University labs and robotics courses need a small outdoor rover that carries their own sensors over grass, gravel and rough paths. Students drive it, load it, leave it in the sun and get caught in the rain with it. They need a four-wheel rover that keeps its wheels on uneven ground, shows the driver the way ahead by radio, and has an open deck for experiments.

The labs already own sensor plates, a computer and a charger, and the rover must accept them. One person must be able to lift it into a car. Charging must not call for dismantling.

It is a middle-priced product: cost matters, but so does a long life in student hands. The maker is a small robot workshop. It has no money for moulds or dies, and it assembles by hand with ordinary tools.

| Need | Target or limit |
|---|---|
| Yearly volume | 200 |
| Payload on the deck | 5 kg |
| Mass with battery | at most 8 kg |
| Size, length x width x height | at most 500 x 500 x 350 mm |
| Clearance under the body, level ground | at least 95 mm |
| Uneven ground | all wheels touch with one raised 100 mm |
| Slope, full payload | 20° |
| Turning, full payload | on the spot, on grass, gravel and lab floors |
| Top speed, flat grass, full payload | at least 0.35 m/s |
| Running time | 4 h at 19 W average, 11.1 V nominal |
| Weather | IP55 |
| Sensor plates | M4 screws on an 18 x 15 mm grid |
| Computer | 85 x 56 mm board, holes on 58 x 49 mm |
| Charger | 12.6 V, 5.5 x 2.1 mm plug, centre positive |

---

**What the ground asks of it**

I plan for a 7 kg rover. With 5 kg aboard it weighs 118 N, or 29 N a wheel. The worst case for a leg is the whole 118 N on one wheel.

Springs come to mind first. To keep the sag under 5 kg to 10 mm, each needs about 1.2 N/mm. One wheel raised 100 mm twists the four contact points by 25 mm each, which changes each wheel load by 30 N. An empty rover has only 17 N there, so a wheel lifts. I drop springs and make each side one rigid rocker, pivoted at the body. The two rockers swing in opposition, and the body holds the mean angle.

With a 295 mm wheelbase and 28° between the rockers at full swing, one wheel can rise 295 x sin 28° = 138 mm. Two pins on each rocker run in arc slots of the frame and end the swing there, so a hard knock at the end of travel doesn't go through the linkage.

**Tying the rockers together**

A cross shaft with bevel gears would lie on the rocker axis, 151 mm up, right through the electronics. A flat beam under the deck needs only a few millimetres of height. It turns on an upright pin 87 mm ahead of the axis, and a bought plastic double rod end joins each tip to a crank 44 mm above the rocker axis. The rearmost mounting hole lies 152.5 mm behind the rocker axis. With 5 kg there, each link carries 50 N x 152.5 / (2 x 44) = 87 N. The 5 mm aluminium beam sees 87 x 117 / 521 mm³ = 20 MPa at its hub.

Each rocker turns on two sealed 10 x 26 x 8 bearings in a milled block. If all 118 N stands on one side, shared by its two wheels, and slides sideways at a friction of 1, it puts 118 N x (0.151 - 0.037) m = 13 N m into this joint. An M5 screw clamps the bracket between a 22 mm collar and a washer. At an estimated 4 kN it stays shut up to 4,000 x (22² + 14²) / (8 x 22) = 15 N m.

**Driving and turning**

Steered wheels would add up to four actuators and their seals, so the rover skids round. The wheels stand 177 mm out and 147.5 mm fore and aft, so driving takes 147.5/230 = 0.64 of the grip. At a friction of 0.7 that is 0.64 x 0.7 x 29.4 N x 0.0645 m = 0.85 N m a wheel. At a friction of 1 it is 1.2 N m. A 20° slope takes 40 N, and about 11 N more for rolling on grass: 51 x 0.0645 / 4 = 0.82 N m.

A 12 V planetary gearmotor with 1 N m rated and 1.4 N m peak covers these, the 1.2 N m only barely. Motors in the body would need chains across a moving pivot, so each one lies in line with its wheel and partly inside it.

I don't hang the wheel on the gearbox shaft. A sideways 118 N at the tread would put 7.6 N m into a 6 mm shaft, about 360 MPa. Instead the motor sits in an aluminium tube 40 mm across. Two 40 x 52 x 7 bearings on the tube carry the rim, with the tyre's middle between them. Torque alone goes through the shaft, by a stainless hub and a printed cone with six dogs.

The tube is held by a milled mount on a bent leg of 3 mm stainless steel. The tyre's middle is 64 mm outboard of the leg. With 118 N on one wheel, the section through the two mount screws sees 118 x 64 / 45.6 mm³ = 166 MPa, under the 205 MPa or so at which 304 yields. A sideways 118 N outboard as well makes it 118 x (64 + 85.5) / 45.6 = 387 MPa, which bends the leg; 5 mm steel would see 139 MPa.

**Making 200 a year without moulds**

The frame, deck and covers are 2 mm 5052 sheet, laser cut, bent where they need it, and powder coated. The brackets and legs are 3 mm 304, made the same way. A bought 20 x 40 slotted extrusion joins the legs of each side, and its slots take the nuts and the motor cable. Round pieces are turned. Closed or curved shapes are printed in ASA, which stands the sun. In the wheels, warm ASA would lose a press fit and the hub screws' preload, so I bond the bearing rings in and put steel limiters under those screws.

**Dry electronics that still lose heat**

Fans and louvres would spoil IP55. The box and the battery case are closed, lacquered against leaks through the print, and sealed by 3 mm foam squeezed to 2 mm. The computer gives off 5 W, the radio 1 W and the relay coils 0.8 W, and I estimate 3.5 W for the motor bridges. Four 10 mm aluminium bars carry this from a cooling plate through the roof to the frame. The bars themselves cost 10.3 x 0.010 / (167 x 4 x 78.5e-6) = 2.0 K; the pads between them and the frame will cost more.

A wide-angle camera looks forward and 12° down through a glass in the box's front, and a USB radio feeds an antenna that stands up through the deck. The controller hangs under the computer. It limits each motor to 1.25 A, so at 11.1 V four motors, the 5 V converter at full load and the relay coils take 5 + 2.6 + 0.1 = 7.7 A of the pack's 8 A. A pack down to 9 V gives 5 + 3.2 + 0.1 = 8.3 A, so the supply must grow. Six 18650 cells give 11.1 V x 7 Ah = 77.7 Wh. The charger's plug enters a capped inlet in the rear face, on the cells' side of the power relay, so the pack charges in place with the rover off.

With bridges alone, the motors would come free once the power is cut, and the rover could roll off on a slope. So each motor meets its bridge through a relay on the controller, whose contact shorts the winding as soon as the coil has no current. At full speed that drives an estimated 2.6 A through the 5 A contact; what the jolt does to the gears is to be tested. The coils branch off ahead of a blocking transistor, or the motors of a rolling rover would hold them in.

The power button sits behind the left rail, a poor place to reach in a hurry. A red stop button therefore stands on top, over the empty rear quarter, and opens the circuit of the four coils. Its sealed lead plugs into the box beside the battery's, with two pins against three, so the plugs can't be swapped, and a lost plug stops the rover too. The controller has yet to be programmed to read the coils' line, and after a stop to keep the bridges off until the driver gives a new start. Plates on the rear beam must leave the button free.

One 4 mm cable serves each wheel. It climbs the leg under two ties, passes behind the pivot with slack for the swing, and enters the box through a squeezed grommet. The front cables also run in the rail's slot.

**Putting it together**

The wheel modules come first, each complete on its tube. Then I rivet the frame, screw in the bearing blocks, and hang the beam, then the brackets with their links. The deck goes on its two studs. The electronics box is built upside down and hung under the frame by four screws from the deck, and the nose slides on. Rails, legs and wheels follow, then the cables, the box lid, the rear beam and the bottom plate. The battery and the empty rear quarter go in last, each with its cover, which three screws hold to the frame. To unplug the battery, one takes off the empty quarter, pulls the stop button's plug, which stands in the way, and reaches in. The stop button's plug goes in just before that quarter, which holds the slack of the lead, so the quarter lifts off before the plug is pulled.

**Check against the brief**

- Payload 5 kg: to be tested. The beam holds by the sum above; the legs need 5 mm steel. The pivots' clamp has 15 N m against 13, on an estimated preload, so it needs a load test, as do the deck, the plastic links and the rear beam.
- Mass: not shown. As drawn 7.1 kg is planned, which one person can lift. Solid prints would bring an estimated 7.8 kg, still inside 8 kg, but stronger gearmotors, larger cells and thicker legs come on top.
- Size: met, 424 x 445 x 303 mm, and 457 mm long with the rockers at full swing.
- Clearance: met, 108 mm under the lowest screw heads of the body. The wheel mounts hang lower, at 41.5 mm, so stones must pass between the drives.
- Uneven ground: met, 138 mm.
- Slope: met in torque, 0.82 N m a wheel on average, against 1 N m rated and 1.4 N m peak. Grip on wet grass is to be tested. Tipping with 5 kg on the rearmost hole has to be worked out.
- Turning: to be tested on grass and gravel. With rolling drag it takes about 0.85 + 0.19 = 1.04 N m a wheel, inside the peak but just over the rated torque. On a clean, grippy floor 1.2 of 1.4 N m leaves no useful margin. I count that as missed. A rover of 8 kg would take 1.2 x 13 / 12 = 1.3 N m, so it needs a gearmotor rated for 1.4 N m or more, with a tube and a supply to suit, the 8 A barrel jack included. A longer tube must be checked against the rear quarters at full swing.
- Speed: missed on a low pack, and to be tested on a charged one. Grass takes about 0.19 N m a wheel, which leaves 57 rpm at 12 V but only about 52 rpm, or 0.35 m/s, at the pack's 11.1 V. A low pack will fall short, so the new gearmotor must reach 52 rpm under this load even then.
- Running time: missed once the cells age or get cold. New ones last 77.7 / 19 = 4.1 h, which is to be tested, and a loss of 3% already misses 4 h. So the pack needs six 21700 cells of 4.5 Ah. Their 11.1 x 9 = 99.9 Wh still last 99.9 x 0.8 / 19 = 4.2 h after losing a fifth. Spaced as now, three of them stand 3 x 21.7 + 2 x 1.4 = 67.9 mm high, and the battery's room has 67 mm, so a larger case has to be worked out, with its holders and the place of the switch board.
- IP55: to be tested, since it rests on lacquered prints.
- Left in the sun: not shown. The heat of computer and cells has to be worked out with the pads, the converter's loss and a hot deck.
- View by radio: drawn; picture and range are to be tested.
- Sensor plates: met, with 29 M4 nuts on the grid and eight more off it. Screws may reach only 10 mm below the deck's face, or they meet the box.
- Computer: met, 85 x 56 mm on posts at 58 x 49 mm.
- Charger: met for 12.6 V and the 5.5 x 2.1 mm plug, centre positive. Its current must be asked of the labs, as the fuse takes 3 A.
- Moulds and dies: met, none needed. Volume: open until printing and assembly hours are summed. Press-in nuts and cell welds need a press and a spot welder, which the workshop must confirm. Cost: not costed, and due before release.
- Long life: open; gears, dogs and links need an endurance run.

One danger remains. There is no brake beyond shorted motor windings, so the rover can creep on a slope, with the power on or off. Two wheel chocks for parking aren't in the model yet, and the buyer must say if they suffice or the motors need brakes.

The model below still lacks the stronger gearmotors, with their tubes and supply, the larger pack and the thicker legs. All three hold up its release for the brief, and the mass must be summed again with them, with the loads that follow from it.

design.py (build123d, millimetres) builds the pieces and their assembly, and ends with product, the parts list, where each made piece names the folder of its shop programs. Its other words: bodies: what moves as one, the first standing still; joins: how the copies of a body hold; joints: a tree, each at 0 in the pose drawn; stops: copies that meet at the end of a range; loops: pins that close a linkage; couples: gears, screws, belts and cables; rolls: how it runs on the floor; cables: drawn only; order: each copy with the way it comes from, and how far; show: about six seconds of the product at work; along: threaded on before the wire is fixed; carries: the load of its use; yearly: how many are made in a year; spec: the ratings, loads, sizes and flows of such a product; drives: what moves each axis; tools: tool points with their payload. Part 1 of 4:

FILE: design.py
"""Four-wheel skid-steered rover with two rockers and a differential beam. The nose points to -y, the left side is +x."""
import functools
from itertools import pairwise
from math import asin, atan2, cos, degrees, hypot, radians, sin, sqrt, tan

from build123d import *


# Axes
WHEELBASE, TRACK, AXLE_Z, PIVOT_Z = 295, 354, 64.5, 151
SWING, BEAM_SWING = (-14, 14.3), 5.3  # the links tie one rocker's -14 to the other's 14.3
BEAM_Y, BEAM_Z, BEAM_T = -87, 188.5, 5
LINK_X, LINK_LENGTH, CRANK, BALL_D, BALL_W = 117, 75, 44, 11, 7
CRANK_Z = PIVOT_Z + CRANK
EYE_Z = BEAM_Z + BEAM_T + BALL_W / 2
LINK_RISE = degrees(asin((EYE_Z - CRANK_Z) / LINK_LENGTH))
EYE_Y = -LINK_LENGTH * cos(radians(LINK_RISE))
BEAM_HUB_R, BEAM_END_R = 13, 7
GEAR_RATIO = 73.2
PACK_VOLTS, PACK_AMPS, PEAK_AMPS = 11.1, 8, 1.25  # each H-bridge limits its motor to the current of 1.4 N m
SIDES = (1, -1)

# Sheet: aluminium frame and stainless suspension, with their inside bend radii
SHEET, SHEET_R, STEEL, STEEL_R = 2, 2, 3, 4
CLEAR = {2.5: 2.9, 3: 3.4, 4: 4.5, 5: 5.5}
CLINCH_HOLE = 5.4
WASHER_T = 1  # ISO 7089 M5
GAP = 0.3

# Body
DECK_TOP, BODY_X, FRONT_Y, REAR_Y, CORNER_R, DECK_INSET = 200, 93, -130.5, 179, 38, 1.5
DECK_Z = DECK_TOP - SHEET
BRIDGE_Z = DECK_Z - SHEET
SEAM_Y, SEAM, TAB_Y, TAB_X = 13, 0.5, 24, (40, 79)
GRID_X, GRID_Y, GRID_START, PRESS_HOLE = 18, 15, 2.5, 7
CENTRE_NUT_Y, FRONT_ROW_Y = -47.5, -107
GRID_ROWS = [range(-2, 3), range(-4, 5), range(-4, 5), (-3, -2, -1, 1, 2, 3)]
MAIN_GRID = [(i * GRID_X, GRID_START - k * GRID_Y) for k, row in enumerate(GRID_ROWS) for i in row] + [(0, CENTRE_NUT_Y)]
DECK_GRID = MAIN_GRID + [(i * GRID_X, FRONT_ROW_Y) for i in range(-3, 4)]
REAR_GRID = [(i * GRID_X, GRID_START + k * GRID_Y) for k in range(3, 10) for i in (-1, 0, 1)] + [(0, GRID_START + 10 * GRID_Y)]
PORT_X, PORT_Y, PORT_D, AXLE_PORT_D, USB_H = 55.5, 8, 24, 14, 10.2
NOSE_SCREWS = [(s * x, y) for x, y in ((30, -122), (80, FRONT_ROW_Y)) for s in SIDES]
BOX_SCREWS = [(s * 74.5, y) for y in (-40, 11) for s in SIDES]
DECK_STUDS = [(s * 30, -62) for s in SIDES]  # flush under the paint, they locate the deck and keep it on the frame without the box
SPACER_D, BOX_INSERT, INSERT_FLANGE = 7.1, (5.6, 7), 0.8  # the box screws clamp deck, spacer and the insert's flange, all metal
JOINT_Y, TIE_Y, COVER_SCREW_X = 20, 158, 33
COVER_SCREWS = [(COVER_SCREW_X, JOINT_Y), (85, JOINT_Y), (COVER_SCREW_X, TIE_Y)]
CORNER_SCREWS = [(52, 170), (82, 149)]
SPINE_X, SPINE_SCREW_X = 26, 14

# Frame
SUPPORT_X, SUPPORT_Y, SUPPORT_LOW, SUPPORT_HIGH = 135, 31, 131, 171
SUPPORT_TIP, BEAM_NOTCH = (92.3, -61.5), 6  # the notch clears the beam at full swing
BRIDGE_KNEE_X, BRIDGE_FRONT_Y, BRIDGE_REAR_Y, BRIDGE_LEG_Y = 95, -55, 28, 26.5
BOTTOM_Z, BOTTOM_X, FOOT_SCREW, SPINE_FOOT_Y = 110, 82, (69, 40), 133
FOOT_Z = BOTTOM_Z + SHEET
WALL_GROMMETS = [(106, 133), (97, 142)]
BLOCK, BLOCK_T, BLOCK_R, BLOCK_PITCH, BLOCK_TAP, RIVET_AT, BLOCK_BORE = 34, 22, 2, 24, 12, (20.5, 12.5), 23
BLOCK_X = SUPPORT_X - 2 * SHEET
PIVOT_D, PIVOT_OD, PIVOT_W, PIVOT_SPAN, PIVOT_THREAD = 10, 26, 8, 20, 13.5  # 6000-2RS bearings
COLLAR_D, COLLAR_T, NECK_D, PIVOT_FLATS, PIVOT_TAP = 22, 4, 14, 12, 11.5
STOP_R, STOP_D, STOP_COLLAR, STOP_TAIL = 19.5, 6, (10, 2.5), 8.5  # two pins on each rocker run in arc slots of the frame
AXLE_HEAD_D, AXLE_HEAD_H, AXLE_LENGTH, AXLE_THREAD, AXLE_SLOT = 13, 1.8, 18, 9, (1.5, 1)
BUSH_OD, BUSH_ID, BUSH_H = 11, 8, 5.4
BUSH_Z = BEAM_Z - (BUSH_H - BEAM_T) / 2
SLEEVE_Z = BUSH_Z - 0.1

# Nose
NOSE_REAR_Y, BROW_Z, CHIN_Y, CHIN_Z, CHEEK_Z = -63, 184.5, -73, 113, 121
SCOOP_Y, SCOOP_X, SCOOP_TOP, SCOOP_R, SCOOP_BLEND = -86, 88, 180, 42, 18
SLOT_Y, SLOT_Z = -101.5, 186.5

# Electronics box
BOX_X, BOX_FRONT_Y, BOX_REAR_Y, BOX_TOP, SPLIT_Z, LID_Z, WALL, ROOF = 88.5, -54, 26, 190, 138, 112, 5, 3
TONGUE_X, TONGUE_Y, TONGUE_TOP, TONGUE_BEVEL = 70, -91.4, 175.5, 17.5
HOOD_X, HOOD_Z = 17, 177  # thicker roof over the camera
LID_SCREWS = [(s * x, y) for x, y in ((65, -81.5), (83.5, 21)) for s in SIDES]
LID_SEAT_Z = 128
LAND, GROOVE_W, GROOVE_H, GASKET_W, GASKET_T = 1.2, 2.6, 2, 2.4, 3  # closed-cell EPDM foam, squeezed by a third
GASKET_OVER = (GASKET_T - GROOVE_H) / 2
BOX_GROMMETS, BOX_GROMMET_Z, BOX_GROMMET_HOLE = (-39, -20), 150, 12
GROMMET_SQUEEZE = 0.5  # on the radius, in the wall's hole
POWER_X, STOP_PLUG_X, POWER_Z, BREATHER = 10, -14, 149, (-15, 178)
SEAL_T, SEAL_GAP = 1, 0.8  # flat seals of the panel fittings, free and squeezed
SP13_BUSH, SMA_BUSH, CHARGE_BUSH, PANEL_PLAY = (13, 11.8), (6.35, 5.8), (12, 11), 0.2  # panel threads, round and over the flat that keys them
SMA_HEXAGON, SMA_BOSS = 11, (17, 3)  # the RP-SMA bulkhead's flange stands in a pocket under the roof
CAMERA_Y, CAMERA_Z, CAMERA_TILT, BEZEL, BEZEL_T, POD, POD_DEPTH, CAMERA_PITCH = -98, 156.5, 12, 35.5, 7, 26.6, 18.5, 21
CAMERA = Plane((0, CAMERA_Y, CAMERA_Z), (1, 0, 0), (0, cos(radians(CAMERA_TILT)), sin(radians(CAMERA_TILT))))
STACK_X, STACK_Y, STACK_HOLES, PCB = 16, -17, (58, 49), 1.6  # Raspberry Pi hole pattern
STACK_POSTS = [(STACK_X + i * STACK_HOLES[0] / 2, STACK_Y + k * STACK_HOLES[1] / 2) for i in SIDES for k in SIDES]
PLATE_SCREWS = [(STACK_X + i * STACK_HOLES[0] / 2, STACK_Y + k * 11) for i in SIDES for k in SIDES]
PAD_Z, POST_H, UPPER_POST, LOWER_POST = 184, 5, 19, 14
HEAT_BAR_D, BRIM_D, BRIM_T, BAR_TAP = 10, 17, 2, 7.5  # four bars take the boards' heat through the roof, and their brims shed the rain
BRIM_Z = BOX_TOP + GROOVE_H
BAR_SPOTS = [(i * GRID_X, GRID_START - k * GRID_Y) for k in (0.5, 2.5) for i in (0.5, 1.5)]  # each amid four deck nuts, so that payload screws pass it
INNER_PAD, INNER_PAD_Y, OUTER_PAD_D, PAD_SQUEEZE = (44, 22), GRID_START - 1.5 * GRID_Y, 16, 0.5
COMPUTER_Z = PAD_Z - POST_H - PCB
BOARD_Z = COMPUTER_Z - UPPER_POST - PCB
GUARD_Z = BOARD_Z - LOWER_POST
USB_A, USB_X, USB_Y, USB_Z, USB_STACK = (12, 4.5, 9), -55, (19, 1), (4.5, 12), 16  # USB type A plug and the computer's ports
PIN_PITCH, PIN_W, PIN_BASE, PIN_TIP, HEADER_H = 2.54, 0.64, 2.5, 8.5, 16.1  # the computer's pins stand 5.6 deep in the raised socket
RADIO_L, SMA_D, SMA_L, SMA_GRIP = 20, SMA_BUSH[0], 7, 5  # RP-SMA outlet
BOARD_R, BOARD_HOLE, BARREL, JACK_Z = 3, 2.7, (5.5, 9), 6.5  # 5.5 x 2.1 barrel plug
PLUG_HEAD, PLUG_TAIL = (10, 12.5), (7.5, 16)
BOARD_SIZE, SOCKET_X, SOCKET_Y, JACK_X, HEADER, LAMP_AT = (97, 56), 42, 10.5, 28, (STACK_X + 7 * PIN_PITCH, STACK_HOLES[1] / 2), (-38.5, -23.6)
XH_SOCKET = (7.4, 5.8, 9.8)  # JST XH, two ways, with its plug
COIL_AT, BRAKE_RELAY, BRAKE_SPOTS = (-27, LAMP_AT[1]), (20, 10, 10.6), [(x, y) for x in (0, 22) for y in (-6, 6)]  # without current each relay shorts its motor

# Rear quarters
QUARTER_X, QUARTER_Y, PANEL_END_Y, QUARTER_Z, TAIL_Z = 27.5, 34, 145, 115, 147
PANEL_X = BODY_X - SHEET
ROOM_Y, ROOM_Z, ROOM_X = (39, 140), (120.5, 187.5), 30.5
PANEL_SCREWS = [(y, z) for y in (45, 135.5) for z in (124.5, 184.5)]
BUTTON, SPARE_HOLE, GLAND_AT = (128, 155.5), (138, 185), (127, 177)
STOP_BUTTON, STOP_DEPTH, STOP_ROOM, STOP_EXIT = (-60, 88), 32, 26, (110, 135)  # over the spare quarter, with room for its nut and a way out for its lead
CHARGE_X, CHARGE_Z, CHARGE_WELL, CHARGE_TUNNEL = 42, 170, (23, 9), 17  # the charging socket stands in a well in the battery's rear face
CHARGE_Y, CHARGE_THREAD, CHARGE_TAIL = REAR_Y - CHARGE_WELL[1] - ROOF, 10, 12
SWITCH_AT, SWITCH_SIZE, SWITCH_R, SWITCH_BOSS, SWITCH_HOLE = (128.5, 144.5), (22, 46), 1, 4, 2.4  # the switch board behind the cells
SWITCH_SCREWS = [(s * 7.5, 19.5) for s in SIDES]
RELAY_AT, RELAY, FUSE_AT, FUSE = (0, -14.2), (19.2, 15.5, 15.5), (5.8, -0.3), (5, 9.7, 3.8)
LEAD_SOCKET_AT, LEAD_SOCKET, PACK_SOCKET_AT, PACK_SOCKET = (-4, -1.3), (11.8, 8.5, 16.5), (5.6, 10.9), (7.9, 8.5, 16.5)  # JST VH, with their plugs
VH_PITCH, VH_HOLE, PIN_ROW = 3.96, 1.7, 0.55
BUTTON_SOCKET_AT, BUTTON_SOCKET = (-5, 12), (9.9, 4.5, 8)  # JST PH, with its plug
CHARGER_SOCKET_AT, XH_PITCH = (0, 19), 2.5
CELL_D, CELL_L, CELL_PITCH, CELL_Y, HOLDER_T, HOLDER_Y = 18.6, 65, 20, 50.5, 8, (54, 104)  # 18650 cells at their largest
PACK_W, HORN_W = 2 * CELL_PITCH + 2, 10
SHOULDER_DROP, CELL_RING, END_COVER, END_COVER_T = 1.2, (7.5, 18, 0.3), (38, 58), 0.5  # fish paper on the cells' positive shoulders and over the strips
TAG_X, POWER_TAG, BALANCE_TAG = 14, CELL_PITCH, 12  # where the leads leave the strips
PACK_X, PACK_Z = ROOM_X + PACK_W / 2, sum(ROOM_Z) / 2
CELL_SPOTS = [(i * CELL_PITCH / 2, k * CELL_PITCH) for k in (-1, 0, 1) for i in SIDES]

# Rockers
RAIL_X, RAIL_W, RAIL_H, RAIL_LENGTH, CROSS_Y = 169, 40, 20, 290, 61
SLOT_MOUTH, SLOT_W, SLOT_LIP, SLOT_DEPTH, SLOT_FLOOR, CORE_D, SPOT_D = 6.2, 11, 1.8, 6.1, 5.6, 4.2, 9  # V-slot 2040
RAIL_IN, RAIL_OUT, RAIL_Z = RAIL_X - RAIL_W / 2, RAIL_X + RAIL_W / 2, PIVOT_Z - RAIL_H / 2
SLOT_X = (RAIL_X - RAIL_H / 2, RAIL_X + RAIL_H / 2)
WEB_X, WEB_Y, JOG_Y, ARM_Y, CRANK_KNEES = 140, 30, 47, 70, (175, 186.5)
LEG_KNEE_X, LEG_ANGLE, LEG_X, LEG_W, LEG_LEAN, LEG_SCREW_Y = 144.5, 50, 113, 41, 10, (137, 112)
LEG_KNEE_Z = RAIL_Z - STEEL / 2
LEG_ANKLE_Z = LEG_KNEE_Z - (LEG_KNEE_X - LEG_X) * tan(radians(LEG_ANGLE))
TIE_SPOTS, TIE_SLOT_Y = (10, 36), 4  # the lower tie's slots keep two thicknesses off the bend
CLIP_Y = (-48, -14, 20)
CABLE_D, LEAD_D = 4, 5

# Wheel modules: places along the axle are distances from the rover's middle
TUBE_START, TUBE_END, TUBE_D, TUBE_BORE, SHOULDER_D = 96.5, 203, 40, 36.2, 43.5
MOUNT_AT, MOUNT_T, MOUNT_R, EAR_R, EAR, MOUNT_TAP = LEG_X + STEEL / 2, 20.5, 23, 6, (15, 21), 14
RIM_W, RIM_D, BEAD_D, BEAD = 44, 67, 65, (16, 20)
WHEEL_OD, WHEEL_W, RING_SPLIT = 52, 7, 44.2  # 6808 bearings
RIM_START = TRACK / 2 - RIM_W / 2
CIRCLIP_AT, CIRCLIP_GROOVE, CIRCLIP_T, THRUST_T = RIM_START + RIM_W - 1, 37.5, 1.75, 2  # DIN 471
BEARINGS_AT = (RIM_START, CIRCLIP_AT - THRUST_T - WHEEL_W)
MOTOR_AT, MOTOR_L, GEARBOX_L, MOTOR_PCD, PILOT_D, SHAFT_D, SHAFT_L, SEAL_W = 195, 83, 36, 28, 14, 6, 20, 4
HUB_FACE, HUB_D, HUB_PCD, CONE_FACE, CONE_D, CONE_T = 222.5, 23, 32, 219.5, (60, 41), 5
HUB_START, HUB_NECK_D, FLANGE_D, FLANGE_T, SET_AT = 203.5, 18, 39, 5, 206.8
HUB_BORE_DEPTH = MOTOR_AT + SHAFT_L - HUB_START  # the hub stops on the shaft's end
SHAFT_FLAT, HUB_MOUTH, HUB_PILOT = 5.5, (6.5, 2.5), (4.9, 14.5)  # the D-bore is broached between a mouth that guides the tool and a pilot hole that takes the chips
SET_SCREW, SET_TIP, SET_BITE = (4, 6), 1, 1  # its cone stands in a dimple of the shaft, opposite the flat, and keeps the hub on
HUB_SLEEVE = (4.3, 5.6)  # compression limiters take the hub screws' preload past the plastic
PLATE_AT = RIM_START + RIM_W + 0.5  # clear of the rim's face, so that the gearbox bears no end load
DOGS, DOG_R, DOG_ANGLE, DOG_H = 6, 27.8, 24, 4
CAP_T, CAP_SPIGOT, CAP_CLOCK, SPOUT_X, SPOUT_RISE, SPOUT_R, SPOUT_ANGLE = 9, 13, 10, 104, 20, 12.2, 60
SPOUT_D, SLEEVE_D, SPOUT_FOOT, SPOUT_FOOT_RISE = 6.4, 7.8, (17, 8), 17.5
O_RING, O_RING_AT, MOUTH_D, MOUTH_L = (33, 2), 9.3, 37.1, 6  # the wider mouth takes the ring past the cap screw's hole
CAP_SCREW, CAP_SCREW_AT = (3, 4), 3.5  # flush under the tube
CAP_SCREW_R = TUBE_D / 2 - 0.1
TYRE_D, TYRE_W, LUG_H, PITCHES, MOULD_SEAM = 129, 70, 2.8, 22, 0.8
WHEELS = {"left front": (1, -1), "left rear": (1, 1), "right front": (-1, -1), "right rear": (-1, 1)}
WHEEL_TURNS = (-2, 0, 12, 108)

UP, DOWN = (Align.CENTER, Align.CENTER, Align.MIN), (Align.CENTER, Align.CENTER, Align.MAX)
X, Y, Z = Vector(1, 0, 0), Vector(0, 1, 0), Vector(0, 0, 1)


def figure(points, plane=Plane.XY):
    """A closed figure on a plane; a third number rounds that corner."""
    with BuildSketch() as sketch:
        with BuildLine():
            Polyline([p[:2] for p in points], close=True)
        make_face()
        for x, y, radius in (p for p in points if len(p) == 3):
            fillet(sketch.vertices().sort_by_distance((x, y, 0))[0], radius)
    face = sketch.face()
    return plane * (face if face.normal_at().Z > 0 else -face)


def mirrored(half):
    """The corners of a figure that is symmetric about its second axis."""
    return [*half, *[(-p[0], *p[1:]) for p in reversed(half) if p[0]]]


def across(half):
    """The corners of a figure that is symmetric about its first axis."""
    return [*half, *[(p[0], -p[1], *p[2:]) for p in reversed(half) if p[1]]]


def section(points):
    """A half section (radius, height) to revolve about z."""
    return figure(points, Plane.XZ)


def ring_section(bore, outside, height, edge=0.0):
    a, b = bore / 2, outside / 2
    if not edge:
        return [(a, 0), (b, 0), (b, height), (a, height)]
    return [(a + edge, 0), (b - edge, 0), (b, edge), (b, height - edge), (b - edge, height), (a + edge, height), (a, height - edge), (a, edge)]


def flats(line, width_way, thickness, radius):
    """The flats of a sheet bent along its centre line: for each its middle plane (x along the line) and its length."""
    points = [Vector(p) for p in line]
    ways = [(b - a).normalized() for a, b in pairwise(points)]
    back = [0, *[(radius + thickness / 2) * tan(radians(u.get_angle(v)) / 2) for u, v in pairwise(ways)], 0]
    return [(Plane(points[i] + way * back[i], way, way.cross(width_way)), (points[i + 1] - points[i]).length - back[i] - back[i + 1]) for i, way in enumerate(ways)]


def bend(first, second, low, high, thickness, radius):
    """The bend between two flats, from low to high across them."""
    (a, length), (b, _) = first, second
    end = a.origin + a.x_dir * length
    side = 1 if b.x_dir.dot(a.z_dir) > 0 else -1
    edge = Plane(end + a.y_dir * (low + high) / 2, a.y_dir, a.x_dir) * Face.make_rect(high - low, thickness)
    return Solid.revolve(edge, a.x_dir.get_angle(b.x_dir), Axis(end + a.z_dir * side * (radius + thickness / 2), a.x_dir.cross(b.x_dir)))


def on_flat(flat, point):
    """A point's place on a flat."""
    local = flat[0].to_local_coords(Vector(point))
    return local.X, local.Y


def drill(plane, spots, diameter, depth=SHEET, both=True):
    """Holes along the plane's normal."""
    with BuildSketch(plane) as holes:
        with Locations(*spots):
            Circle(diameter / 2)
    extrude(holes.sketch, depth, both=both, mode=Mode.SUBTRACT)


def flatted(size, plane=Plane.XY, more=0):
    """A circle with one flat, toward the plane's -y; size is its diameter and its width over the flat."""
    diameter, width = size[0] + more, size[1] + more
    with BuildSketch() as sketch:
        Circle(diameter / 2)
        with Locations((0, diameter / 2 - width)):
            Rectangle(diameter, diameter, align=(Align.CENTER, Align.MAX), mode=Mode.SUBTRACT)
    return plane * sketch.face()


def block(xs, ys, zs, mode=Mode.ADD):
    """A block between two values on each axis."""
    with Locations((sum(xs) / 2, sum(ys) / 2, sum(zs) / 2)):
        Box(abs(xs[1] - xs[0]), abs(ys[1] - ys[0]), abs(zs[1] - zs[0]), mode=mode)


def both_sides(spots):
    return [(s * x, y) for s in SIDES for x, y in spots]


def bolt_circle(diameter, count, start=0):
    return [(diameter / 2 * cos(radians(start + 360 * k / count)), diameter / 2 * sin(radians(start + 360 * k / count))) for k in range(count)]


def other_hand(part):
    with BuildPart() as hand:
        add(part)
        mirror(about=Plane.YZ, mode=Mode.REPLACE)
    return hand.part


# Frame

def make_deck():
    side, corner = BODY_X - DECK_INSET, CORNER_R - DECK_INSET
    with BuildPart() as deck:
        extrude(figure(mirrored([(side, FRONT_Y + DECK_INSET, corner), (side, SEAM_Y, 1), (TAB_X[1], SEAM_Y, 1), (TAB_X[1], TAB_Y, 2),
                                 (TAB_X[0], TAB_Y, 2), (TAB_X[0], SEAM_Y, 1)])), SHEET)
        drill(Plane.XY, DECK_GRID, PRESS_HOLE)
        drill(Plane.XY, NOSE_SCREWS + BOX_SCREWS, CLEAR[4])
        drill(Plane.XY, DECK_STUDS, 3)
        drill(Plane.XY, both_sides([(PORT_X, PORT_Y)]), PORT_D)
        drill(Plane.XY, [(0, BEAM_Y)], AXLE_PORT_D)
        with BuildSketch():
            for start in (-25, 155):
                SlotArc(Edge.make_circle(8, Plane((0, CENTRE_NUT_Y, 0)), start, start + 50), SHEET)
        extrude(amount=SHEET, mode=Mode.SUBTRACT)
    return deck.part


def make_frame_bridge():
    leg_x, top_z = BLOCK_X + SHEET / 2, BRIDGE_Z + SHEET / 2
    line = [(x, 0, z) for x, z in mirrored([(-leg_x, SUPPORT_LOW), (-leg_x, SUPPORT_HIGH), (-BRIDGE_KNEE_X, top_z)])]
    right_leg, right_slope, top, left_slope, left_leg = flats(line, Y, SHEET, SHEET_R)
    edge, middle = top[1] / 2, Plane.XY.offset(top_z)
    with BuildPart() as bridge:
        extrude(figure(mirrored([(9, BEAM_Y - 12, 6), (58, BRIDGE_FRONT_Y, 10), (edge, BRIDGE_FRONT_Y), (edge, BRIDGE_REAR_Y)]), middle), SHEET / 2, both=True)
        for slope, leg, s in ((left_slope, left_leg, 1), (right_slope, right_leg, -1)):
            high, low = (0, slope[1])[::s]
            extrude(figure([(high, BRIDGE_FRONT_Y), (low, -BRIDGE_LEG_Y), (low, BRIDGE_LEG_Y), (high, BRIDGE_REAR_Y)], slope[0]), SHEET / 2, both=True)
            extrude(figure(across([(high + s * 12, 16, 1), (high + s * 31, 16, 1)]), slope[0]), SHEET, both=True, mode=Mode.SUBTRACT)
            root, tip = (0, leg[1])[::s]
            extrude(figure(across([(root, BRIDGE_LEG_Y), (tip, BRIDGE_LEG_Y, 2)]), leg[0]), SHEET / 2, both=True)
            add(bend(*(top, slope)[::s], BRIDGE_FRONT_Y, BRIDGE_REAR_Y, SHEET, SHEET_R))
            add(bend(*(slope, leg)[::s], -BRIDGE_LEG_Y, BRIDGE_LEG_Y, SHEET, SHEET_R))
            pivot_holes(Plane((s * leg_x, 0, PIVOT_Z), Y, X))
        drill(middle, MAIN_GRID, 10)
        drill(middle, both_sides([(PORT_X, PORT_Y)]), PORT_D)
        drill(middle, BOX_SCREWS, SPACER_D)
        drill(middle, DECK_STUDS, CLEAR[3])
        drill(middle, both_sides([*COVER_SCREWS[:2], (SPINE_SCREW_X, JOINT_Y)]), CLINCH_HOLE)
        drill(middle, [(0, BEAM_Y)], 5.2)
    return bridge.part


BLOCK_SCREWS = [(i * BLOCK_PITCH / 2, k * BLOCK_PITCH / 2) for i in SIDES for k in SIDES]
RIVETS = [(i * RIVET_AT[0], k * RIVET_AT[1]) for i in SIDES for k in SIDES]
STOP_PINS = both_sides([(STOP_R, 0)])


def pivot_holes(plane):
    drill(plane, [(0, 0)], BLOCK_BORE)
    drill(plane, BLOCK_SCREWS, CLEAR[4])
    drill(plane, RIVETS, 3.2)
    play = degrees(GAP / STOP_R)
    with BuildSketch(plane) as slots:
        for turn in (0, 180):
            SlotArc(Edge.make_circle(STOP_R, Plane.XY.rotated((0, 0, turn + SWING[0] + play)), 0, SWING[1] - SWING[0] - 2 * play), STOP_D + 2 * GAP)
    extrude(slots.sketch, SHEET, both=True, mode=Mode.SUBTRACT)


@functools.cache
def make_left_support():
    x, y, foot_x = SUPPORT_X - SHEET / 2, SUPPORT_Y - SHEET / 2, (FOOT_SCREW[0] - 11, FOOT_SCREW[0] + 11)
    front, side, rear = flats([(*SUPPORT_TIP, 0), (x, -y, 0), (x, y, 0), (foot_x[0], y, 0)], Z, SHEET, SHEET_R)
    foot_z = FOOT_Z + SHEET / 2
    shin, foot = flats([(0, y, CHEEK_Z), (0, y, foot_z), (0, FOOT_SCREW[1] + 7, foot_z)], X, SHEET, SHEET_R)
    ankle = CHEEK_Z - shin[1]
    rear_corners = [(BRIDGE_KNEE_X + 2, DECK_Z - 1, 3), (foot_x[0], DECK_Z - 1, 2), (foot_x[0], ankle), (foot_x[1], ankle), (foot_x[1], CHEEK_Z - 1, 1)]
    with BuildPart() as support:
        extrude(figure([(0, CHEEK_Z), (front[1], SUPPORT_LOW), (front[1], SUPPORT_HIGH), (BEAM_NOTCH, BEAM_Z + BEAM_T - 1), (BEAM_NOTCH, SLOT_Z), (0, SLOT_Z)],
                       front[0]), SHEET / 2, both=True)
        extrude(figure([(0, SUPPORT_LOW), (side[1], SUPPORT_LOW), (side[1], SUPPORT_HIGH), (0, SUPPORT_HIGH)], side[0]), SHEET / 2, both=True)
        extrude(figure([(0, SUPPORT_LOW), (0, SUPPORT_HIGH), *[(*on_flat(rear, (p[0], y, p[1])), *p[2:]) for p in rear_corners]], rear[0]), SHEET / 2, both=True)
        extrude(figure([(0, foot_x[0]), (foot[1], foot_x[0], 3), (foot[1], foot_x[1], 3), (0, foot_x[1])], foot[0]), SHEET / 2, both=True)
        add(bend(front, side, SUPPORT_LOW, SUPPORT_HIGH, SHEET, SHEET_R))
        add(bend(side, rear, SUPPORT_LOW, SUPPORT_HIGH, SHEET, SHEET_R))
        add(bend(shin, foot, *foot_x, SHEET, SHEET_R))
        pivot_holes(Plane((x, 0, PIVOT_Z), Y, X))
        drill(Plane.XZ.offset(-y), WALL_GROMMETS, 7)
        drill(Plane.XY.offset(foot_z), [FOOT_SCREW], CLINCH_HOLE)
    return support.part


def make_right_support():
    return other_hand(make_left_support())


def make_rear_beam():
    top_z, back_y, foot_z = DECK_Z + SHEET / 2, REAR_Y - SHEET / 2, FOOT_Z + SHEET / 2
    line = [(SEAM_Y + SEAM, top_z), (back_y, top_z), (back_y, TAIL_Z), (back_y - TAIL_Z + foot_z, foot_z), (SPINE_FOOT_Y - 7, foot_z)]
    run = flats([(0, y, z) for y, z in line], X, SHEET, SHEET_R)
    with BuildPart() as beam:
        for plane, length in run:
            extrude(figure(across([(0, SPINE_X), (length, SPINE_X)]), plane), SHEET / 2, both=True)
        for first, second in pairwise(run):
            add(bend(first, second, -SPINE_X, SPINE_X, SHEET, SHEET_R))
        drill(Plane.XY.offset(top_z), REAR_GRID, CLEAR[5])
        drill(Plane.XY.offset(top_z), both_sides([(SPINE_SCREW_X, JOINT_Y)]), CLEAR[4])
        drill(Plane.XY.offset(top_z), both_sides([(GRID_X, TIE_Y)]), 3)
        drill(Plane.XY.offset(foot_z), both_sides([(SPINE_SCREW_X, SPINE_FOOT_Y)]), CLINCH_HOLE)
    return beam.part


def make_rear_tie():
    with BuildPart() as tie:
        with BuildSketch():
            RectangleRounded(2 * COVER_SCREW_X + 14, 22, 3)
        extrude(amount=SHEET)
        drill(Plane.XY, both_sides([(COVER_SCREW_X, 0)]), CLINCH_HOLE)
        drill(Plane.XY, both_sides([(GRID_X, 0)]), CLEAR[3])
        drill(Plane.XY, [(0, REAR_GRID[-1][1] - TIE_Y)], CLEAR[5])
    return tie.part


def make_bottom_plate():
    front = SUPPORT_Y + SHEET
    with BuildPart() as plate:
        extrude(figure(mirrored([(25, front + 17, 2), (41, front, 2), (BOTTOM_X, front, 3), (BOTTOM_X, PANEL_END_Y, 6)])), SHEET)
        drill(Plane.XY, both_sides([FOOT_SCREW, (SPINE_SCREW_X, SPINE_FOOT_Y)]), CLEAR[4])
    return plate.part


@functools.cache
def cover_blank():
    """The left quarter cover without the holes in its side."""
    x, top_z = BODY_X - SHEET / 2, DECK_Z + SHEET / 2
    top, side = flats([(0, 0, top_z), (x, 0, top_z), (x, 0, QUARTER_Z + 0.5)], Y, SHEET, SHEET_R)
    edge, inner, front, start = top[1], SPINE_X + SEAM, SEAM_Y + SEAM, SUPPORT_Y + SHEET
    with BuildPart() as cover:
        with BuildSketch(Plane.XY.offset(top_z)):
            add(figure([(inner, front, 1), (TAB_X[0] - SEAM, front, 1), (TAB_X[0] - SEAM, TAB_Y + SEAM, 2), (TAB_X[1] + SEAM, TAB_Y + SEAM, 2),
                        (TAB_X[1] + SEAM, front, 1), (edge + 1, front, 1), (edge + 1, start - 3, 1), (edge - 1, start - 3), (edge - 1, start), (edge, start),
                        (edge, PANEL_END_Y), (edge - 1, PANEL_END_Y), (edge - 1, REAR_Y), (inner, REAR_Y)]))
            add(figure([(0, 0), (BODY_X - DECK_INSET, 0), (BODY_X - DECK_INSET, REAR_Y - DECK_INSET, CORNER_R - DECK_INSET), (0, REAR_Y - DECK_INSET)]), mode=Mode.INTERSECT)
            with Locations((inner, 60), (inner, 121)):
                Rectangle(7, 17, mode=Mode.SUBTRACT)
        extrude(amount=SHEET / 2, both=True)
        extrude(figure([(0, start), (side[1], start, 2), (side[1], PANEL_END_Y, 9), (0, PANEL_END_Y)], side[0]), SHEET / 2, both=True)
        add(bend(top, side, start, PANEL_END_Y, SHEET, SHEET_R))
        drill(Plane.XY.offset(top_z), COVER_SCREWS + CORNER_SCREWS, CLEAR[4])
    return cover.part


def make_battery_cover():
    with BuildPart() as cover:
        add(cover_blank())
        drill(Plane.YZ.offset(BODY_X), PANEL_SCREWS, CLEAR[3])
        drill(Plane.YZ.offset(BODY_X), [BUTTON], 16.2)
    return cover.part


def make_spare_cover():
    with BuildPart() as cover:
        add(other_hand(cover_blank()))
        drill(Plane.YZ.offset(-BODY_X), [SPARE_HOLE], 6)
        drill(Plane.XY.offset(DECK_Z + SHEET / 2), [STOP_BUTTON], 16.2)
    return cover.part


# Printed body

def insert_holes(plane, spots, size, depth):
    drill(plane, spots, size + 1, depth, both=False)


@functools.cache
def scoop():
    """The hollow under the nose's brow."""
    with BuildPart() as hollow:
        extrude(figure(mirrored([(SCOOP_X, 60), (SCOOP_X, SCOOP_TOP, SCOOP_R)]), Plane.XZ.offset(-SCOOP_Y)), 60)
        fillet(hollow.edges().group_by(Axis.Y)[-1].filter_by(lambda e: e.center().Z > 61), SCOOP_BLEND)
    return hollow.part


def undercut():
    """The slope under the nose, as a figure to cut across the body."""
    slope = (CHIN_Y - FRONT_Y) / (BROW_Z - CHIN_Z)
    return figure([(FRONT_Y - 10 * slope, BROW_Z + 10), (CHIN_Y + 10 * slope, CHIN_Z - 10), (FRONT_Y - 20, CHIN_Z - 10), (FRONT_Y - 20, BROW_Z + 10)], Plane.YZ)


def tongue(more, plane):
    """The section of the box where it passes through the nose."""
    x, top, bevel = TONGUE_X + more, TONGUE_TOP + more, TONGUE_BEVEL + 0.6 * more
    return figure(mirrored([(x, 100), (x, top - bevel), (x - bevel, top)]), plane)


def make_nose():
    with BuildPart() as nose:
        extrude(figure(mirrored([(BODY_X, FRONT_Y, CORNER_R), (BODY_X, NOSE_REAR_Y)]), Plane.XY.offset(CHIN_Z)), DECK_Z - CHIN_Z)
        extrude(undercut(), BODY_X + 1, both=True, mode=Mode.SUBTRACT)
        add(scoop(), mode=Mode.SUBTRACT)
        chin = nose.faces().filter_by(GeomType.PLANE).filter_by(lambda f: -0.9 < f.normal_at().Z < -0.2)[0]
        fillet(chin.edges().filter_by(lambda e: e.center().Z > CHIN_Z + 1), 2)
        for s in SIDES:
            extrude(figure([(s * (TONGUE_X + 6), CHIN_Z), (s * BODY_X, CHEEK_Z), (s * (BODY_X + 1), CHEEK_Z), (s * (BODY_X + 1), CHIN_Z)], Plane.XZ), -FRONT_Y, mode=Mode.SUBTRACT)
        chamfer(nose.edges().group_by(Axis.Z)[-1].filter_by(lambda e: e.center().Y < NOSE_REAR_Y - 1), 1)
        extrude(tongue(SEAM, Plane.XZ), -FRONT_Y, mode=Mode.SUBTRACT)
        extrude(figure([(SLOT_Y, DECK_TOP), (SLOT_Y, SLOT_Z, 3), (0, SLOT_Z), (0, DECK_TOP)], Plane.YZ), BODY_X + 1, both=True, mode=Mode.SUBTRACT)
        block((-3.4 * GRID_X, 3.4 * GRID_X), (FRONT_ROW_Y - 6, SLOT_Y + 4), (SLOT_Z, DECK_TOP), Mode.SUBTRACT)  # room under the front row of nuts
        block((-7, 7), (BEAM_Y - 6.5, 0), (DECK_Z - AXLE_LENGTH - 1, DECK_TOP), Mode.SUBTRACT)  # room for the beam's locknut
        block((-HOOD_X - SEAM, HOOD_X + SEAM), (SCOOP_Y - SEAM, 0), (TONGUE_TOP, HOOD_Z + SEAM), Mode.SUBTRACT)
        insert_holes(Plane.XY.offset(DECK_Z - 8), NOSE_SCREWS, 4, 8)
    return nose.part


def box_outline(front):
    return figure(mirrored([(TONGUE_X, front), (TONGUE_X, BOX_FRONT_Y, 3), (BOX_X, BOX_FRONT_Y, 6), (BOX_X, BOX_REAR_Y, 4)]))


@functools.cache
def box_room():
    """The inside of the box and its lid, seen from above."""
    boss = 7.5
    (front_x, front_y), (rear_x, rear_y) = LID_SCREWS[0], LID_SCREWS[2]
    return figure(mirrored([(front_x - boss, SCOOP_Y + WALL, 2), (front_x - boss, front_y + boss, 5), (TONGUE_X - WALL, front_y + boss, 2), (TONGUE_X - WALL, BOX_FRONT_Y + WALL, 8),
                            (BOX_X - WALL, BOX_FRONT_Y + WALL, 2), (BOX_X - WALL, rear_y - boss, 2), (rear_x - boss, rear_y - boss, 5), (rear_x - boss, BOX_REAR_Y - WALL, 2)]))


def band(room, width, plane):
    """A gasket's track round a room, in the middle of the wall."""
    middle = LAND + GROOVE_W / 2
    return plane * Face(room.outer_wire().offset_2d(middle + width / 2), [room.outer_wire().offset_2d(middle - width / 2)])


def make_electronics_box():
    rim, roof, front = Plane.XY.offset(SPLIT_Z), Plane.XY.offset(BOX_TOP - ROOF), Plane.XZ.offset(-BOX_FRONT_Y)
    with BuildPart() as room:
        extrude(rim * box_room(), BOX_TOP - ROOF - SPLIT_Z)
        extrude(figure(mirrored([(BOX_X, 100), (BOX_X, DECK_TOP)]), front.offset(-WALL)) - tongue(-ROOF, front.offset(-WALL)), 50, dir=-Y, mode=Mode.SUBTRACT)
    with BuildPart() as box:
        extrude(rim * box_outline(TONGUE_Y), BOX_TOP - SPLIT_Z)
        extrude(figure(mirrored([(BOX_X, TONGUE_TOP - TONGUE_BEVEL), (BOX_X, DECK_TOP)]), front) - tongue(0, front), 60, dir=-Y, mode=Mode.SUBTRACT)
        add(scoop(), mode=Mode.SUBTRACT)
        block((-HOOD_X, HOOD_X), (SCOOP_Y, BOX_FRONT_Y), (TONGUE_TOP, HOOD_Z))
        with BuildSketch(CAMERA.offset(BEZEL_T)):
            RectangleRounded(BEZEL - 3, BEZEL - 3, 4)
        extrude(amount=8)
        add(room.part, mode=Mode.SUBTRACT)
        with BuildSketch(CAMERA):
            RectangleRounded(POD + 0.4, POD + 0.4, 1)
        extrude(amount=POD_DEPTH + 4, mode=Mode.SUBTRACT)
        with BuildSketch(roof):  # two ribs for the cooling plate
            with Locations((STACK_X, STACK_Y)), GridLocations(STACK_HOLES[0], 0, 2, 1):
                RectangleRounded(9, STACK_HOLES[1] + 8, 3)
            with Locations((PORT_X, PORT_Y)):
                Circle(12, mode=Mode.SUBTRACT)
        extrude(amount=PAD_Z - roof.origin.Z)
        for x, y in BOX_SCREWS:
            with Locations((x, y, roof.origin.Z)):
                Cylinder(5.5, 10, align=DOWN)
        with Locations((-PORT_X, PORT_Y, roof.origin.Z)):
            Cylinder(SMA_BOSS[0] / 2, SMA_BOSS[1], align=DOWN)
        drill(roof, BAR_SPOTS, HEAT_BAR_D + 2 * GAP, ROOF, both=False)
        extrude(band(box_room(), GROOVE_W, rim), GROOVE_H, dir=Z, mode=Mode.SUBTRACT)
        insert_holes(rim, LID_SCREWS, 3, 8)
        insert_holes(Plane.XY.offset(PAD_Z), PLATE_SCREWS, 3, 4.8)
        drill(Plane.XY.offset(BOX_TOP), BOX_SCREWS, BOX_INSERT[0], 8)
        drill(Plane.XY.offset(BOX_TOP), BOX_SCREWS, SPACER_D + GAP, INSERT_FLANGE)
        with Locations(*[(x, y, BOX_TOP - 8) for x, y in BOX_SCREWS]):
            Cone(0.5, BOX_INSERT[0] / 2, 3, align=DOWN, mode=Mode.SUBTRACT)
        drill(roof, [(PORT_X, PORT_Y)], 16.2, ROOF, both=False)
        antenna = Plane((-PORT_X, PORT_Y, roof.origin.Z))
        hexagon(SMA_HEXAGON + GAP, -SMA_BOSS[1], antenna, Mode.SUBTRACT)
        extrude(flatted(SMA_BUSH, antenna, PANEL_PLAY), ROOF, dir=Z, mode=Mode.SUBTRACT)  # RP-SMA panel hole
        for x in (POWER_X, STOP_PLUG_X):
            extrude(flatted(SP13_BUSH, Plane(at(x, BOX_REAR_Y, POWER_Z, Y)), PANEL_PLAY), WALL, dir=-Y, mode=Mode.SUBTRACT)  # SP13 panel hole
        drill(Plane.XZ.offset(-BOX_REAR_Y), [BREATHER], 3, WALL, both=False)
        for s in SIDES:
            drill(Plane.YZ.offset(s * (BOX_X - WALL / 2)), [(y, BOX_GROMMET_Z) for y in BOX_GROMMETS], BOX_GROMMET_HOLE, WALL / 2)
    return box.part


def make_box_lid():
    slope = (CHIN_Y - FRONT_Y) / (BROW_Z - CHIN_Z)
    knee = CHIN_Z + (CHIN_Y - SCOOP_Y) / slope

    def side_view(inset):
        shift = inset * hypot(1, slope)
        low = LID_Z + inset
        return figure([(SCOOP_Y - 1, SPLIT_Z + 5), (SCOOP_Y, SPLIT_Z + 5), (SCOOP_Y, knee + shift / slope, 12 - 3 * inset), (CHIN_Y + shift + (CHIN_Z - low) * slope, low), (BOX_REAR_Y + 1, low),
                       (BOX_REAR_Y + 1, LID_Z - 5), (SCOOP_Y - 1, LID_Z - 5)], Plane.YZ)

    with BuildPart() as room:
        extrude(Plane.XY.offset(LID_Z) * box_room(), SPLIT_Z - LID_Z)
        extrude(side_view(ROOF), BOX_X + 1, both=True, mode=Mode.SUBTRACT)
    with BuildPart() as lid:
        extrude(Plane.XY.offset(LID_Z) * box_outline(SCOOP_Y - 0.5), SPLIT_Z - LID_Z)
        extrude(side_view(0), BOX_X + 1, both=True, mode=Mode.SUBTRACT)
        add(room.part, mode=Mode.SUBTRACT)
        drill(Plane.XY.offset(LID_Z), LID_SCREWS, 7, LID_SEAT_Z - LID_Z, both=False)
        drill(Plane.XY.offset(LID_Z), LID_SCREWS, CLEAR[3], SPLIT_Z - LID_Z, both=False)
    return lid.part


def gasket(room):
    with BuildPart() as seal:
        extrude(band(room, GASKET_W, Plane.XY), GASKET_T, dir=Z)
    return seal.part


def make_lid_gasket():
    return gasket(box_room())


def make_plate_gasket():
    """It lies on the roof, under a heat bar's brim."""
    with BuildPart() as seal:
        with BuildSketch():
            Circle(BRIM_D / 2 - 0.5)
            Circle(HEAT_BAR_D / 2, mode=Mode.SUBTRACT)
        extrude(amount=GASKET_T)
    return seal.part


def make_battery_gasket():
    return gasket(battery_room())


def make_camera_bezel():
    with BuildPart() as bezel:
        with BuildSketch():
            RectangleRounded(BEZEL, BEZEL, 5)
        extrude(amount=BEZEL_T)
        chamfer(bezel.edges().group_by(Axis.Z)[0], 0.6)
        with BuildSketch(Plane.XY.offset(BEZEL_T)):
            RectangleRounded(POD, POD, 1.2)
        extrude(amount=POD_DEPTH - BEZEL_T)
        with BuildSketch():
            RectangleRounded(BEZEL - 4, BEZEL - 4, 3.5)
        extrude(amount=1.6, mode=Mode.SUBTRACT)
        block((-12, 12), (-10.5, 10.5), (0, 4), Mode.SUBTRACT)
        drill(Plane.XY, [(0, 0)], 19, POD_DEPTH)
        drill(Plane.XY.offset(POD_DEPTH), CAMERA_SCREWS, 1.7, 7)
    return bezel.part


CAMERA_SCREWS = [(i * CAMERA_PITCH / 2, k * CAMERA_PITCH / 2) for i in SIDES for k in SIDES]
BAR_STEM, BAR_L = BRIM_Z - PAD_Z, BRIM_Z + BRIM_T - PAD_Z
HEAT_BAR = [(HEAT_BAR_D / 2 - 0.5, 0), (HEAT_BAR_D / 2, 0.5), (HEAT_BAR_D / 2, BAR_STEM), (BRIM_D / 2, BAR_STEM), (BRIM_D / 2, BAR_L - 0.5), (BRIM_D / 2 - 0.5, BAR_L)]


def make_cooling_plate():
    with BuildPart() as plate:
        with BuildSketch():
            with Locations((STACK_X, STACK_Y)):
                RectangleRounded(STACK_HOLES[0] + 11, STACK_HOLES[1] + 11, 4)
            with Locations((PORT_X, PORT_Y)):
                Circle(5.5, mode=Mode.SUBTRACT)
        extrude(amount=SHEET)
        drill(Plane.XY, STACK_POSTS, 4.2)
        drill(Plane.XY, PLATE_SCREWS + BAR_SPOTS, CLEAR[3])
    return plate.part


def make_heat_bar():
    """A screw from inside draws its stem onto the cooling plate, which sets the gasket's squeeze."""
    with BuildPart() as bar:
        revolve(section([(0, 0), *HEAT_BAR, (0, BAR_L)]))
        drill(Plane.XY, [(0, 0)], 3, BAR_TAP)
    return bar.part

def make_guard_plate():
    with BuildPart() as plate:
        with BuildSketch():
            with Locations((STACK_X, STACK_Y)):
                RectangleRounded(STACK_HOLES[0] + 8, STACK_HOLES[1] + 8, 3.5)
            with Locations((STACK_X - 7, STACK_Y + 15), (STACK_X + 20, STACK_Y + 12)):
                RectangleRounded(18, 8, 1.5, mode=Mode.SUBTRACT)
        extrude(amount=SHEET)
        drill(Plane.XY, STACK_POSTS, CLEAR[2.5])
    return plate.part


BOARD_HOLES = [(x, STACK_Y - y) for x, y in STACK_POSTS]
JACK_PIN = (JACK_X, BOARD_SIZE[1] / 2 - 12)  # blades and peg of the PJ-063AH barrel jack, its mouth toward the nose


def make_controller_board():
    with BuildPart() as board:
        with BuildSketch():
            RectangleRounded(*BOARD_SIZE, BOARD_R)
        extrude(amount=PCB)
        drill(Plane.XY, BOARD_HOLES, BOARD_HOLE)
        with BuildSketch(Plane((*JACK_PIN, 0))):
            for x, y, length, turn in ((0, 0, 3, 0), (0, 6, 2.3, 0), (4.5, 7, 2.5, 90), (-4.5, 7, 2.5, 90)):
                with Locations((x, y)):
                    SlotOverall(length, 1, turn)
            with Locations((0, 9)):
                Circle(0.8)
        extrude(amount=PCB, mode=Mode.SUBTRACT)
    return board.part


PACK_PINS = [(PACK_SOCKET_AT[0] + s * VH_PITCH / 2, PACK_SOCKET_AT[1] - PIN_ROW) for s in SIDES]
LEAD_PINS = [(LEAD_SOCKET_AT[0] + k * VH_PITCH, LEAD_SOCKET_AT[1] + PIN_ROW) for k in (-1, 0, 1)]


def make_switch_board():
    with BuildPart() as board:
        with BuildSketch():
            RectangleRounded(*SWITCH_SIZE, SWITCH_R)
        extrude(amount=PCB)
        drill(Plane.XY, SWITCH_SCREWS, SWITCH_HOLE)
        drill(Plane.XY, PACK_PINS + LEAD_PINS, VH_HOLE)
    return board.part


@functools.cache
def battery_room():
    return figure([(ROOM_Y[0], ROOM_Z[0], 2), (ROOM_Y[1], ROOM_Z[0], 2), (ROOM_Y[1], ROOM_Z[1], 2), (ROOM_Y[0], ROOM_Z[1], 2)])


@functools.cache
def quarter_shell():
    """The left rear quarter: a tub that opens toward its cover, and the body's rounded corner."""
    bevel, tail = 16, TAIL_Z - QUARTER_Z
    with BuildPart() as room:
        extrude(Plane.YZ.offset(ROOM_X) * battery_room(), BODY_X - ROOM_X)
        extrude(figure([(QUARTER_X, QUARTER_Y), (QUARTER_X + bevel + 4, QUARTER_Y), (QUARTER_X, QUARTER_Y + bevel + 4)]), DECK_TOP, mode=Mode.SUBTRACT)
    with BuildPart() as shell:
        extrude(figure([(QUARTER_X, QUARTER_Y + bevel), (QUARTER_X + bevel, QUARTER_Y), (BODY_X, QUARTER_Y), (BODY_X, REAR_Y, CORNER_R), (QUARTER_X, REAR_Y)],
                       Plane.XY.offset(QUARTER_Z)), DECK_Z - QUARTER_Z)
        chamfer(shell.edges().group_by(Axis.Z)[-1].filter_by(lambda e: e.center().Y > PANEL_END_Y or e.center().X > PANEL_X), 1)
        extrude(figure([(REAR_Y - tail, QUARTER_Z), (REAR_Y + 1, TAIL_Z + 1), (REAR_Y + 1, QUARTER_Z)], Plane.YZ), BODY_X, mode=Mode.SUBTRACT)
        extrude(figure([(PANEL_X, FOOT_Z), (PANEL_X, DECK_Z - SHEET_R), (PANEL_X - SHEET_R, DECK_Z), (BODY_X + 1, DECK_Z), (BODY_X + 1, FOOT_Z)], Plane.XZ),
                -PANEL_END_Y - GAP, mode=Mode.SUBTRACT)
        extrude(figure([(BODY_X - 10, QUARTER_Z), (BODY_X, TAIL_Z), (BODY_X, QUARTER_Z)], Plane.XZ.offset(-PANEL_END_Y - GAP)), -CORNER_R,
                dir=-Y, mode=Mode.SUBTRACT)  # the motor's cable passes here at full swing
        block((QUARTER_X, BOTTOM_X - 2), (QUARTER_Y + bevel, PANEL_END_Y - 3), (FOOT_Z, QUARTER_Z))  # skid on the bottom plate
        block((FOOT_SCREW[0] - 6, FOOT_SCREW[0] + 6), (QUARTER_Y, QUARTER_Y + 12), (FOOT_Z, QUARTER_Z + 1.6), Mode.SUBTRACT)  # room for the foot's nut
        block((QUARTER_X, COVER_SCREW_X + 8), (TIE_Y - 24, TIE_Y + 12), (BRIDGE_Z - 5, DECK_Z), Mode.SUBTRACT)  # room for the rear tie
        add(room.part, mode=Mode.SUBTRACT)
        insert_holes(Plane.XY.offset(DECK_Z - 8), CORNER_SCREWS, 4, 8)
    return shell.part


def make_battery_case():
    face = Plane.YZ.offset(PANEL_X)
    with BuildPart() as case:
        add(quarter_shell())
        for y, z in PANEL_SCREWS:
            wall_y, wall_z = (min(walls, key=lambda w: abs(w - v)) for walls, v in ((ROOM_Y, y), (ROOM_Z, z)))
            extrude(figure([(PANEL_X, wall_z), (PANEL_X - 24, wall_z), (PANEL_X - 12, z + (5 if z > wall_z else -5)), (PANEL_X, z + (5 if z > wall_z else -5))],
                           Plane.XZ.offset(-wall_y)), abs(y - wall_y) + 4.5, dir=Y * (1 if y > wall_y else -1))
        for y in (HOLDER_Y[0] + HOLDER_T + GAP, HOLDER_Y[1] - GAP - 2):  # ribs that locate the cell holders
            for wall, way in zip(ROOM_Z, SIDES):
                block((ROOM_X, ROOM_X + PACK_W), (y, y + 2), (wall, wall + way * 2.5))
        floor = Plane.YZ.offset(ROOM_X)
        bosses = [(SWITCH_AT[0] + u, SWITCH_AT[1] + v) for u, v in SWITCH_SCREWS]
        with BuildSketch(floor):  # two bosses and a ledge for the switch board
            with Locations(*bosses):
                Circle(3)
            with Locations((SWITCH_AT[0], ROOM_Z[0])):
                Rectangle(8, 4, align=(Align.CENTER, Align.MIN))
        extrude(amount=SWITCH_BOSS)
        drill(floor.offset(SWITCH_BOSS), bosses, 1.7, SWITCH_BOSS + 1.5)
        extrude(band(battery_room(), GROOVE_W, face), GROOVE_H, dir=-X, mode=Mode.SUBTRACT)
        insert_holes(face.offset(-8), PANEL_SCREWS, 3, 8)
        drill(Plane.YZ.offset(QUARTER_X), [GLAND_AT], 12.2, ROOM_X - QUARTER_X)
        with BuildSketch(Plane(CHARGE)):  # the tunnel to the charging socket, pointed so that it prints without support
            Circle(CHARGE_TUNNEL / 2)
            Rectangle(CHARGE_TUNNEL / 2, CHARGE_TUNNEL / 2, 45, align=(Align.MIN, Align.MIN))
        extrude(amount=ROOM_Y[1] - CHARGE_Y, mode=Mode.SUBTRACT)
        extrude(flatted(CHARGE_BUSH, Plane(CHARGE), PANEL_PLAY), ROOF, dir=Y, mode=Mode.SUBTRACT)
        drill(Plane(CHARGE).offset(ROOF), [(0, 0)], *CHARGE_WELL, both=False)
    return case.part


def make_spare_quarter():
    with BuildPart() as quarter:
        add(other_hand(quarter_shell()))
        drill(Plane.XY.offset(DECK_Z), [STOP_BUTTON], STOP_ROOM, DECK_Z - ROOM_Z[1] + 1)
        drill(Plane.YZ.offset(-QUARTER_X), [STOP_EXIT], CABLE_D + 2, ROOM_X - QUARTER_X + 1)
    return quarter.part


def make_cell_holder():
    """Two horns reach past the protection board to the pad in the cover, and squeeze it by a third."""
    half, side, tip = (ROOM_Z[1] - ROOM_Z[0]) / 2 - GAP, PACK_W / 2, PANEL_X - GROOVE_H - PACK_X
    with BuildPart() as holder:
        with BuildSketch():
            add(figure(across([(side, half, 2), (-tip, half, 1), (-tip, half - HORN_W, 1), (-side, half - HORN_W, 2)])))
        extrude(amount=HOLDER_T)
        drill(Plane.XY, CELL_SPOTS, CELL_D + GAP, HOLDER_T)
    return holder.part


def make_battery_pad():
    with BuildPart() as pad:
        with BuildSketch():
            RectangleRounded(HOLDER_Y[1] + HOLDER_T - HOLDER_Y[0] + 4, ROOM_Z[1] - ROOM_Z[0] - 2, 3)
        extrude(amount=GASKET_T)
    return pad.part


def make_end_cover():
    """Self-adhesive fish paper over the strips, notched where the leads leave them."""
    with BuildPart() as cover:
        with BuildSketch():
            RectangleRounded(*END_COVER, 4)
            with Locations((END_COVER[0] / 2, -POWER_TAG), (END_COVER[0] / 2, BALANCE_TAG)):
                SlotCenterToCenter(END_COVER[0] - 2 * TAG_X, 4, mode=Mode.SUBTRACT)
        extrude(amount=END_COVER_T)
    return cover.part


# Rocker pivots and differential

PIVOT_SEAT = PIVOT_OD - 0.01  # N7 for the 6000 bearings


def make_bearing_block():
    lip = BLOCK_T - PIVOT_SPAN
    with BuildPart() as housing:
        with BuildSketch():
            RectangleRounded(BLOCK, BLOCK, BLOCK_R)
        extrude(amount=BLOCK_T)
        revolve(section([(0, 0), (BLOCK_BORE / 2, 0), (BLOCK_BORE / 2, lip), (PIVOT_SEAT / 2, lip), (PIVOT_SEAT / 2, BLOCK_T - 0.4), (PIVOT_SEAT / 2 + 0.4, BLOCK_T), (0, BLOCK_T)]),
                mode=Mode.SUBTRACT)
        drill(Plane.XY.offset(BLOCK_T), BLOCK_SCREWS, 4, BLOCK_TAP)
    return housing.part


NECK_L, KEY_L = WEB_X - BLOCK_X, STEEL - 0.2
PIVOT_GRIP, JOURNAL_R = NECK_L + PIVOT_SPAN, PIVOT_D / 2 + 0.003  # k5 for the 6000 bearings
PIVOT_L = PIVOT_GRIP + PIVOT_THREAD
PIVOT_INBOARD = [(PIVOT_D / 2 - 1, -PIVOT_L), (PIVOT_D / 2, 1 - PIVOT_L), (PIVOT_D / 2, 1.5 - PIVOT_GRIP), (JOURNAL_R, 2 - PIVOT_GRIP), (JOURNAL_R, -NECK_L), (NECK_D / 2, -NECK_L),
                 (NECK_D / 2, -COLLAR_T), (COLLAR_D / 2 - 0.3, -COLLAR_T), (COLLAR_D / 2, 0.3 - COLLAR_T)]
PIVOT_OUTBOARD = [(COLLAR_D / 2, -0.3), (COLLAR_D / 2 - 0.3, 0), (NECK_D / 2, 0), (NECK_D / 2, KEY_L - 0.4), (NECK_D / 2 - 0.4, KEY_L)]
PIVOT_SPACER = ring_section(PIVOT_D + 0.2, NECK_D, PIVOT_SPAN - 2 * PIVOT_W, 0.3)
OUTER_SPACER = ring_section(BLOCK_BORE, PIVOT_OD - 0.1, PIVOT_SPAN - 2 * PIVOT_W, 0.3)
STOP_L = WEB_X - BLOCK_X - 0.5
STOP_INBOARD = [(STOP_D / 2 - 0.3, STOP_L), (STOP_D / 2, STOP_L - 0.3), (STOP_D / 2, STOP_COLLAR[1]), (STOP_COLLAR[0] / 2, STOP_COLLAR[1])]
STOP_OUTBOARD = [(1.5, -STOP_TAIL), (2, 0.5 - STOP_TAIL), (2, 0), (STOP_COLLAR[0] / 2, 0)]
BEAM_AXLE = [(0, AXLE_HEAD_H), (AXLE_HEAD_D / 2 - 0.3, AXLE_HEAD_H), (AXLE_HEAD_D / 2, AXLE_HEAD_H - 0.3), (AXLE_HEAD_D / 2, 0), (2.5, 0),
             (2.5, 0.6 - AXLE_LENGTH), (1.9, -AXLE_LENGTH), (0, -AXLE_LENGTH)]
SLEEVE_H, SLEEVE_R = BRIDGE_Z - SLEEVE_Z, BUSH_ID / 2 - 0.025
BEAM_SLEEVE = [(2.55, 0), (SLEEVE_R - 0.3, 0), (SLEEVE_R, 0.3), (SLEEVE_R, BUSH_H + 0.2), (7, BUSH_H + 0.2), (7, SLEEVE_H), (2.55, SLEEVE_H)]
BEAM_BUSH = ring_section(BUSH_ID, BUSH_OD + 0.04, BUSH_H, 0.3)


def turned(points):
    with BuildPart() as piece:
        revolve(section(points))
    return piece.part


def make_pivot_shaft():
    """Its two flats key it into the rocker bracket."""
    with BuildPart() as shaft:
        revolve(section([(0, -PIVOT_L), *PIVOT_INBOARD, *PIVOT_OUTBOARD, (0, KEY_L)]))
        for s in SIDES:
            block((-NECK_D, NECK_D), (s * PIVOT_FLATS / 2, s * NECK_D), (0, KEY_L), Mode.SUBTRACT)
        drill(Plane.XY.offset(KEY_L), [(0, 0)], 5, PIVOT_TAP)
    return shaft.part


def make_pivot_washer():
    """As wide as the shaft's collar and as thick as the bracket, it bears the screw's whole preload."""
    with BuildPart() as washer:
        with BuildSketch():
            Circle(COLLAR_D / 2)
        extrude(amount=STEEL)
        drill(Plane.XY, [(0, 0)], 5.3, STEEL)
    return washer.part


def make_pivot_spacer():
    return turned(PIVOT_SPACER)


def make_outer_spacer():
    return turned(OUTER_SPACER)


def make_stop_pin():
    """A screwdriver holds it by its slot while the locknut goes on."""
    with BuildPart() as pin:
        revolve(section([(0, STOP_L), *STOP_INBOARD, *STOP_OUTBOARD[::-1], (0, -STOP_TAIL)]))
        with Locations((0, 0, STOP_L)):
            Box(STOP_D + 1, *AXLE_SLOT, align=DOWN, mode=Mode.SUBTRACT)
    return pin.part


def make_beam_axle():
    with BuildPart() as axle:
        revolve(section(BEAM_AXLE))
        with Locations((0, 0, AXLE_HEAD_H)):
            Box(AXLE_HEAD_D + 1, *AXLE_SLOT, align=DOWN, mode=Mode.SUBTRACT)
    return axle.part


def make_beam_sleeve():
    return turned(BEAM_SLEEVE)


def make_beam_bush():
    return turned(BEAM_BUSH)
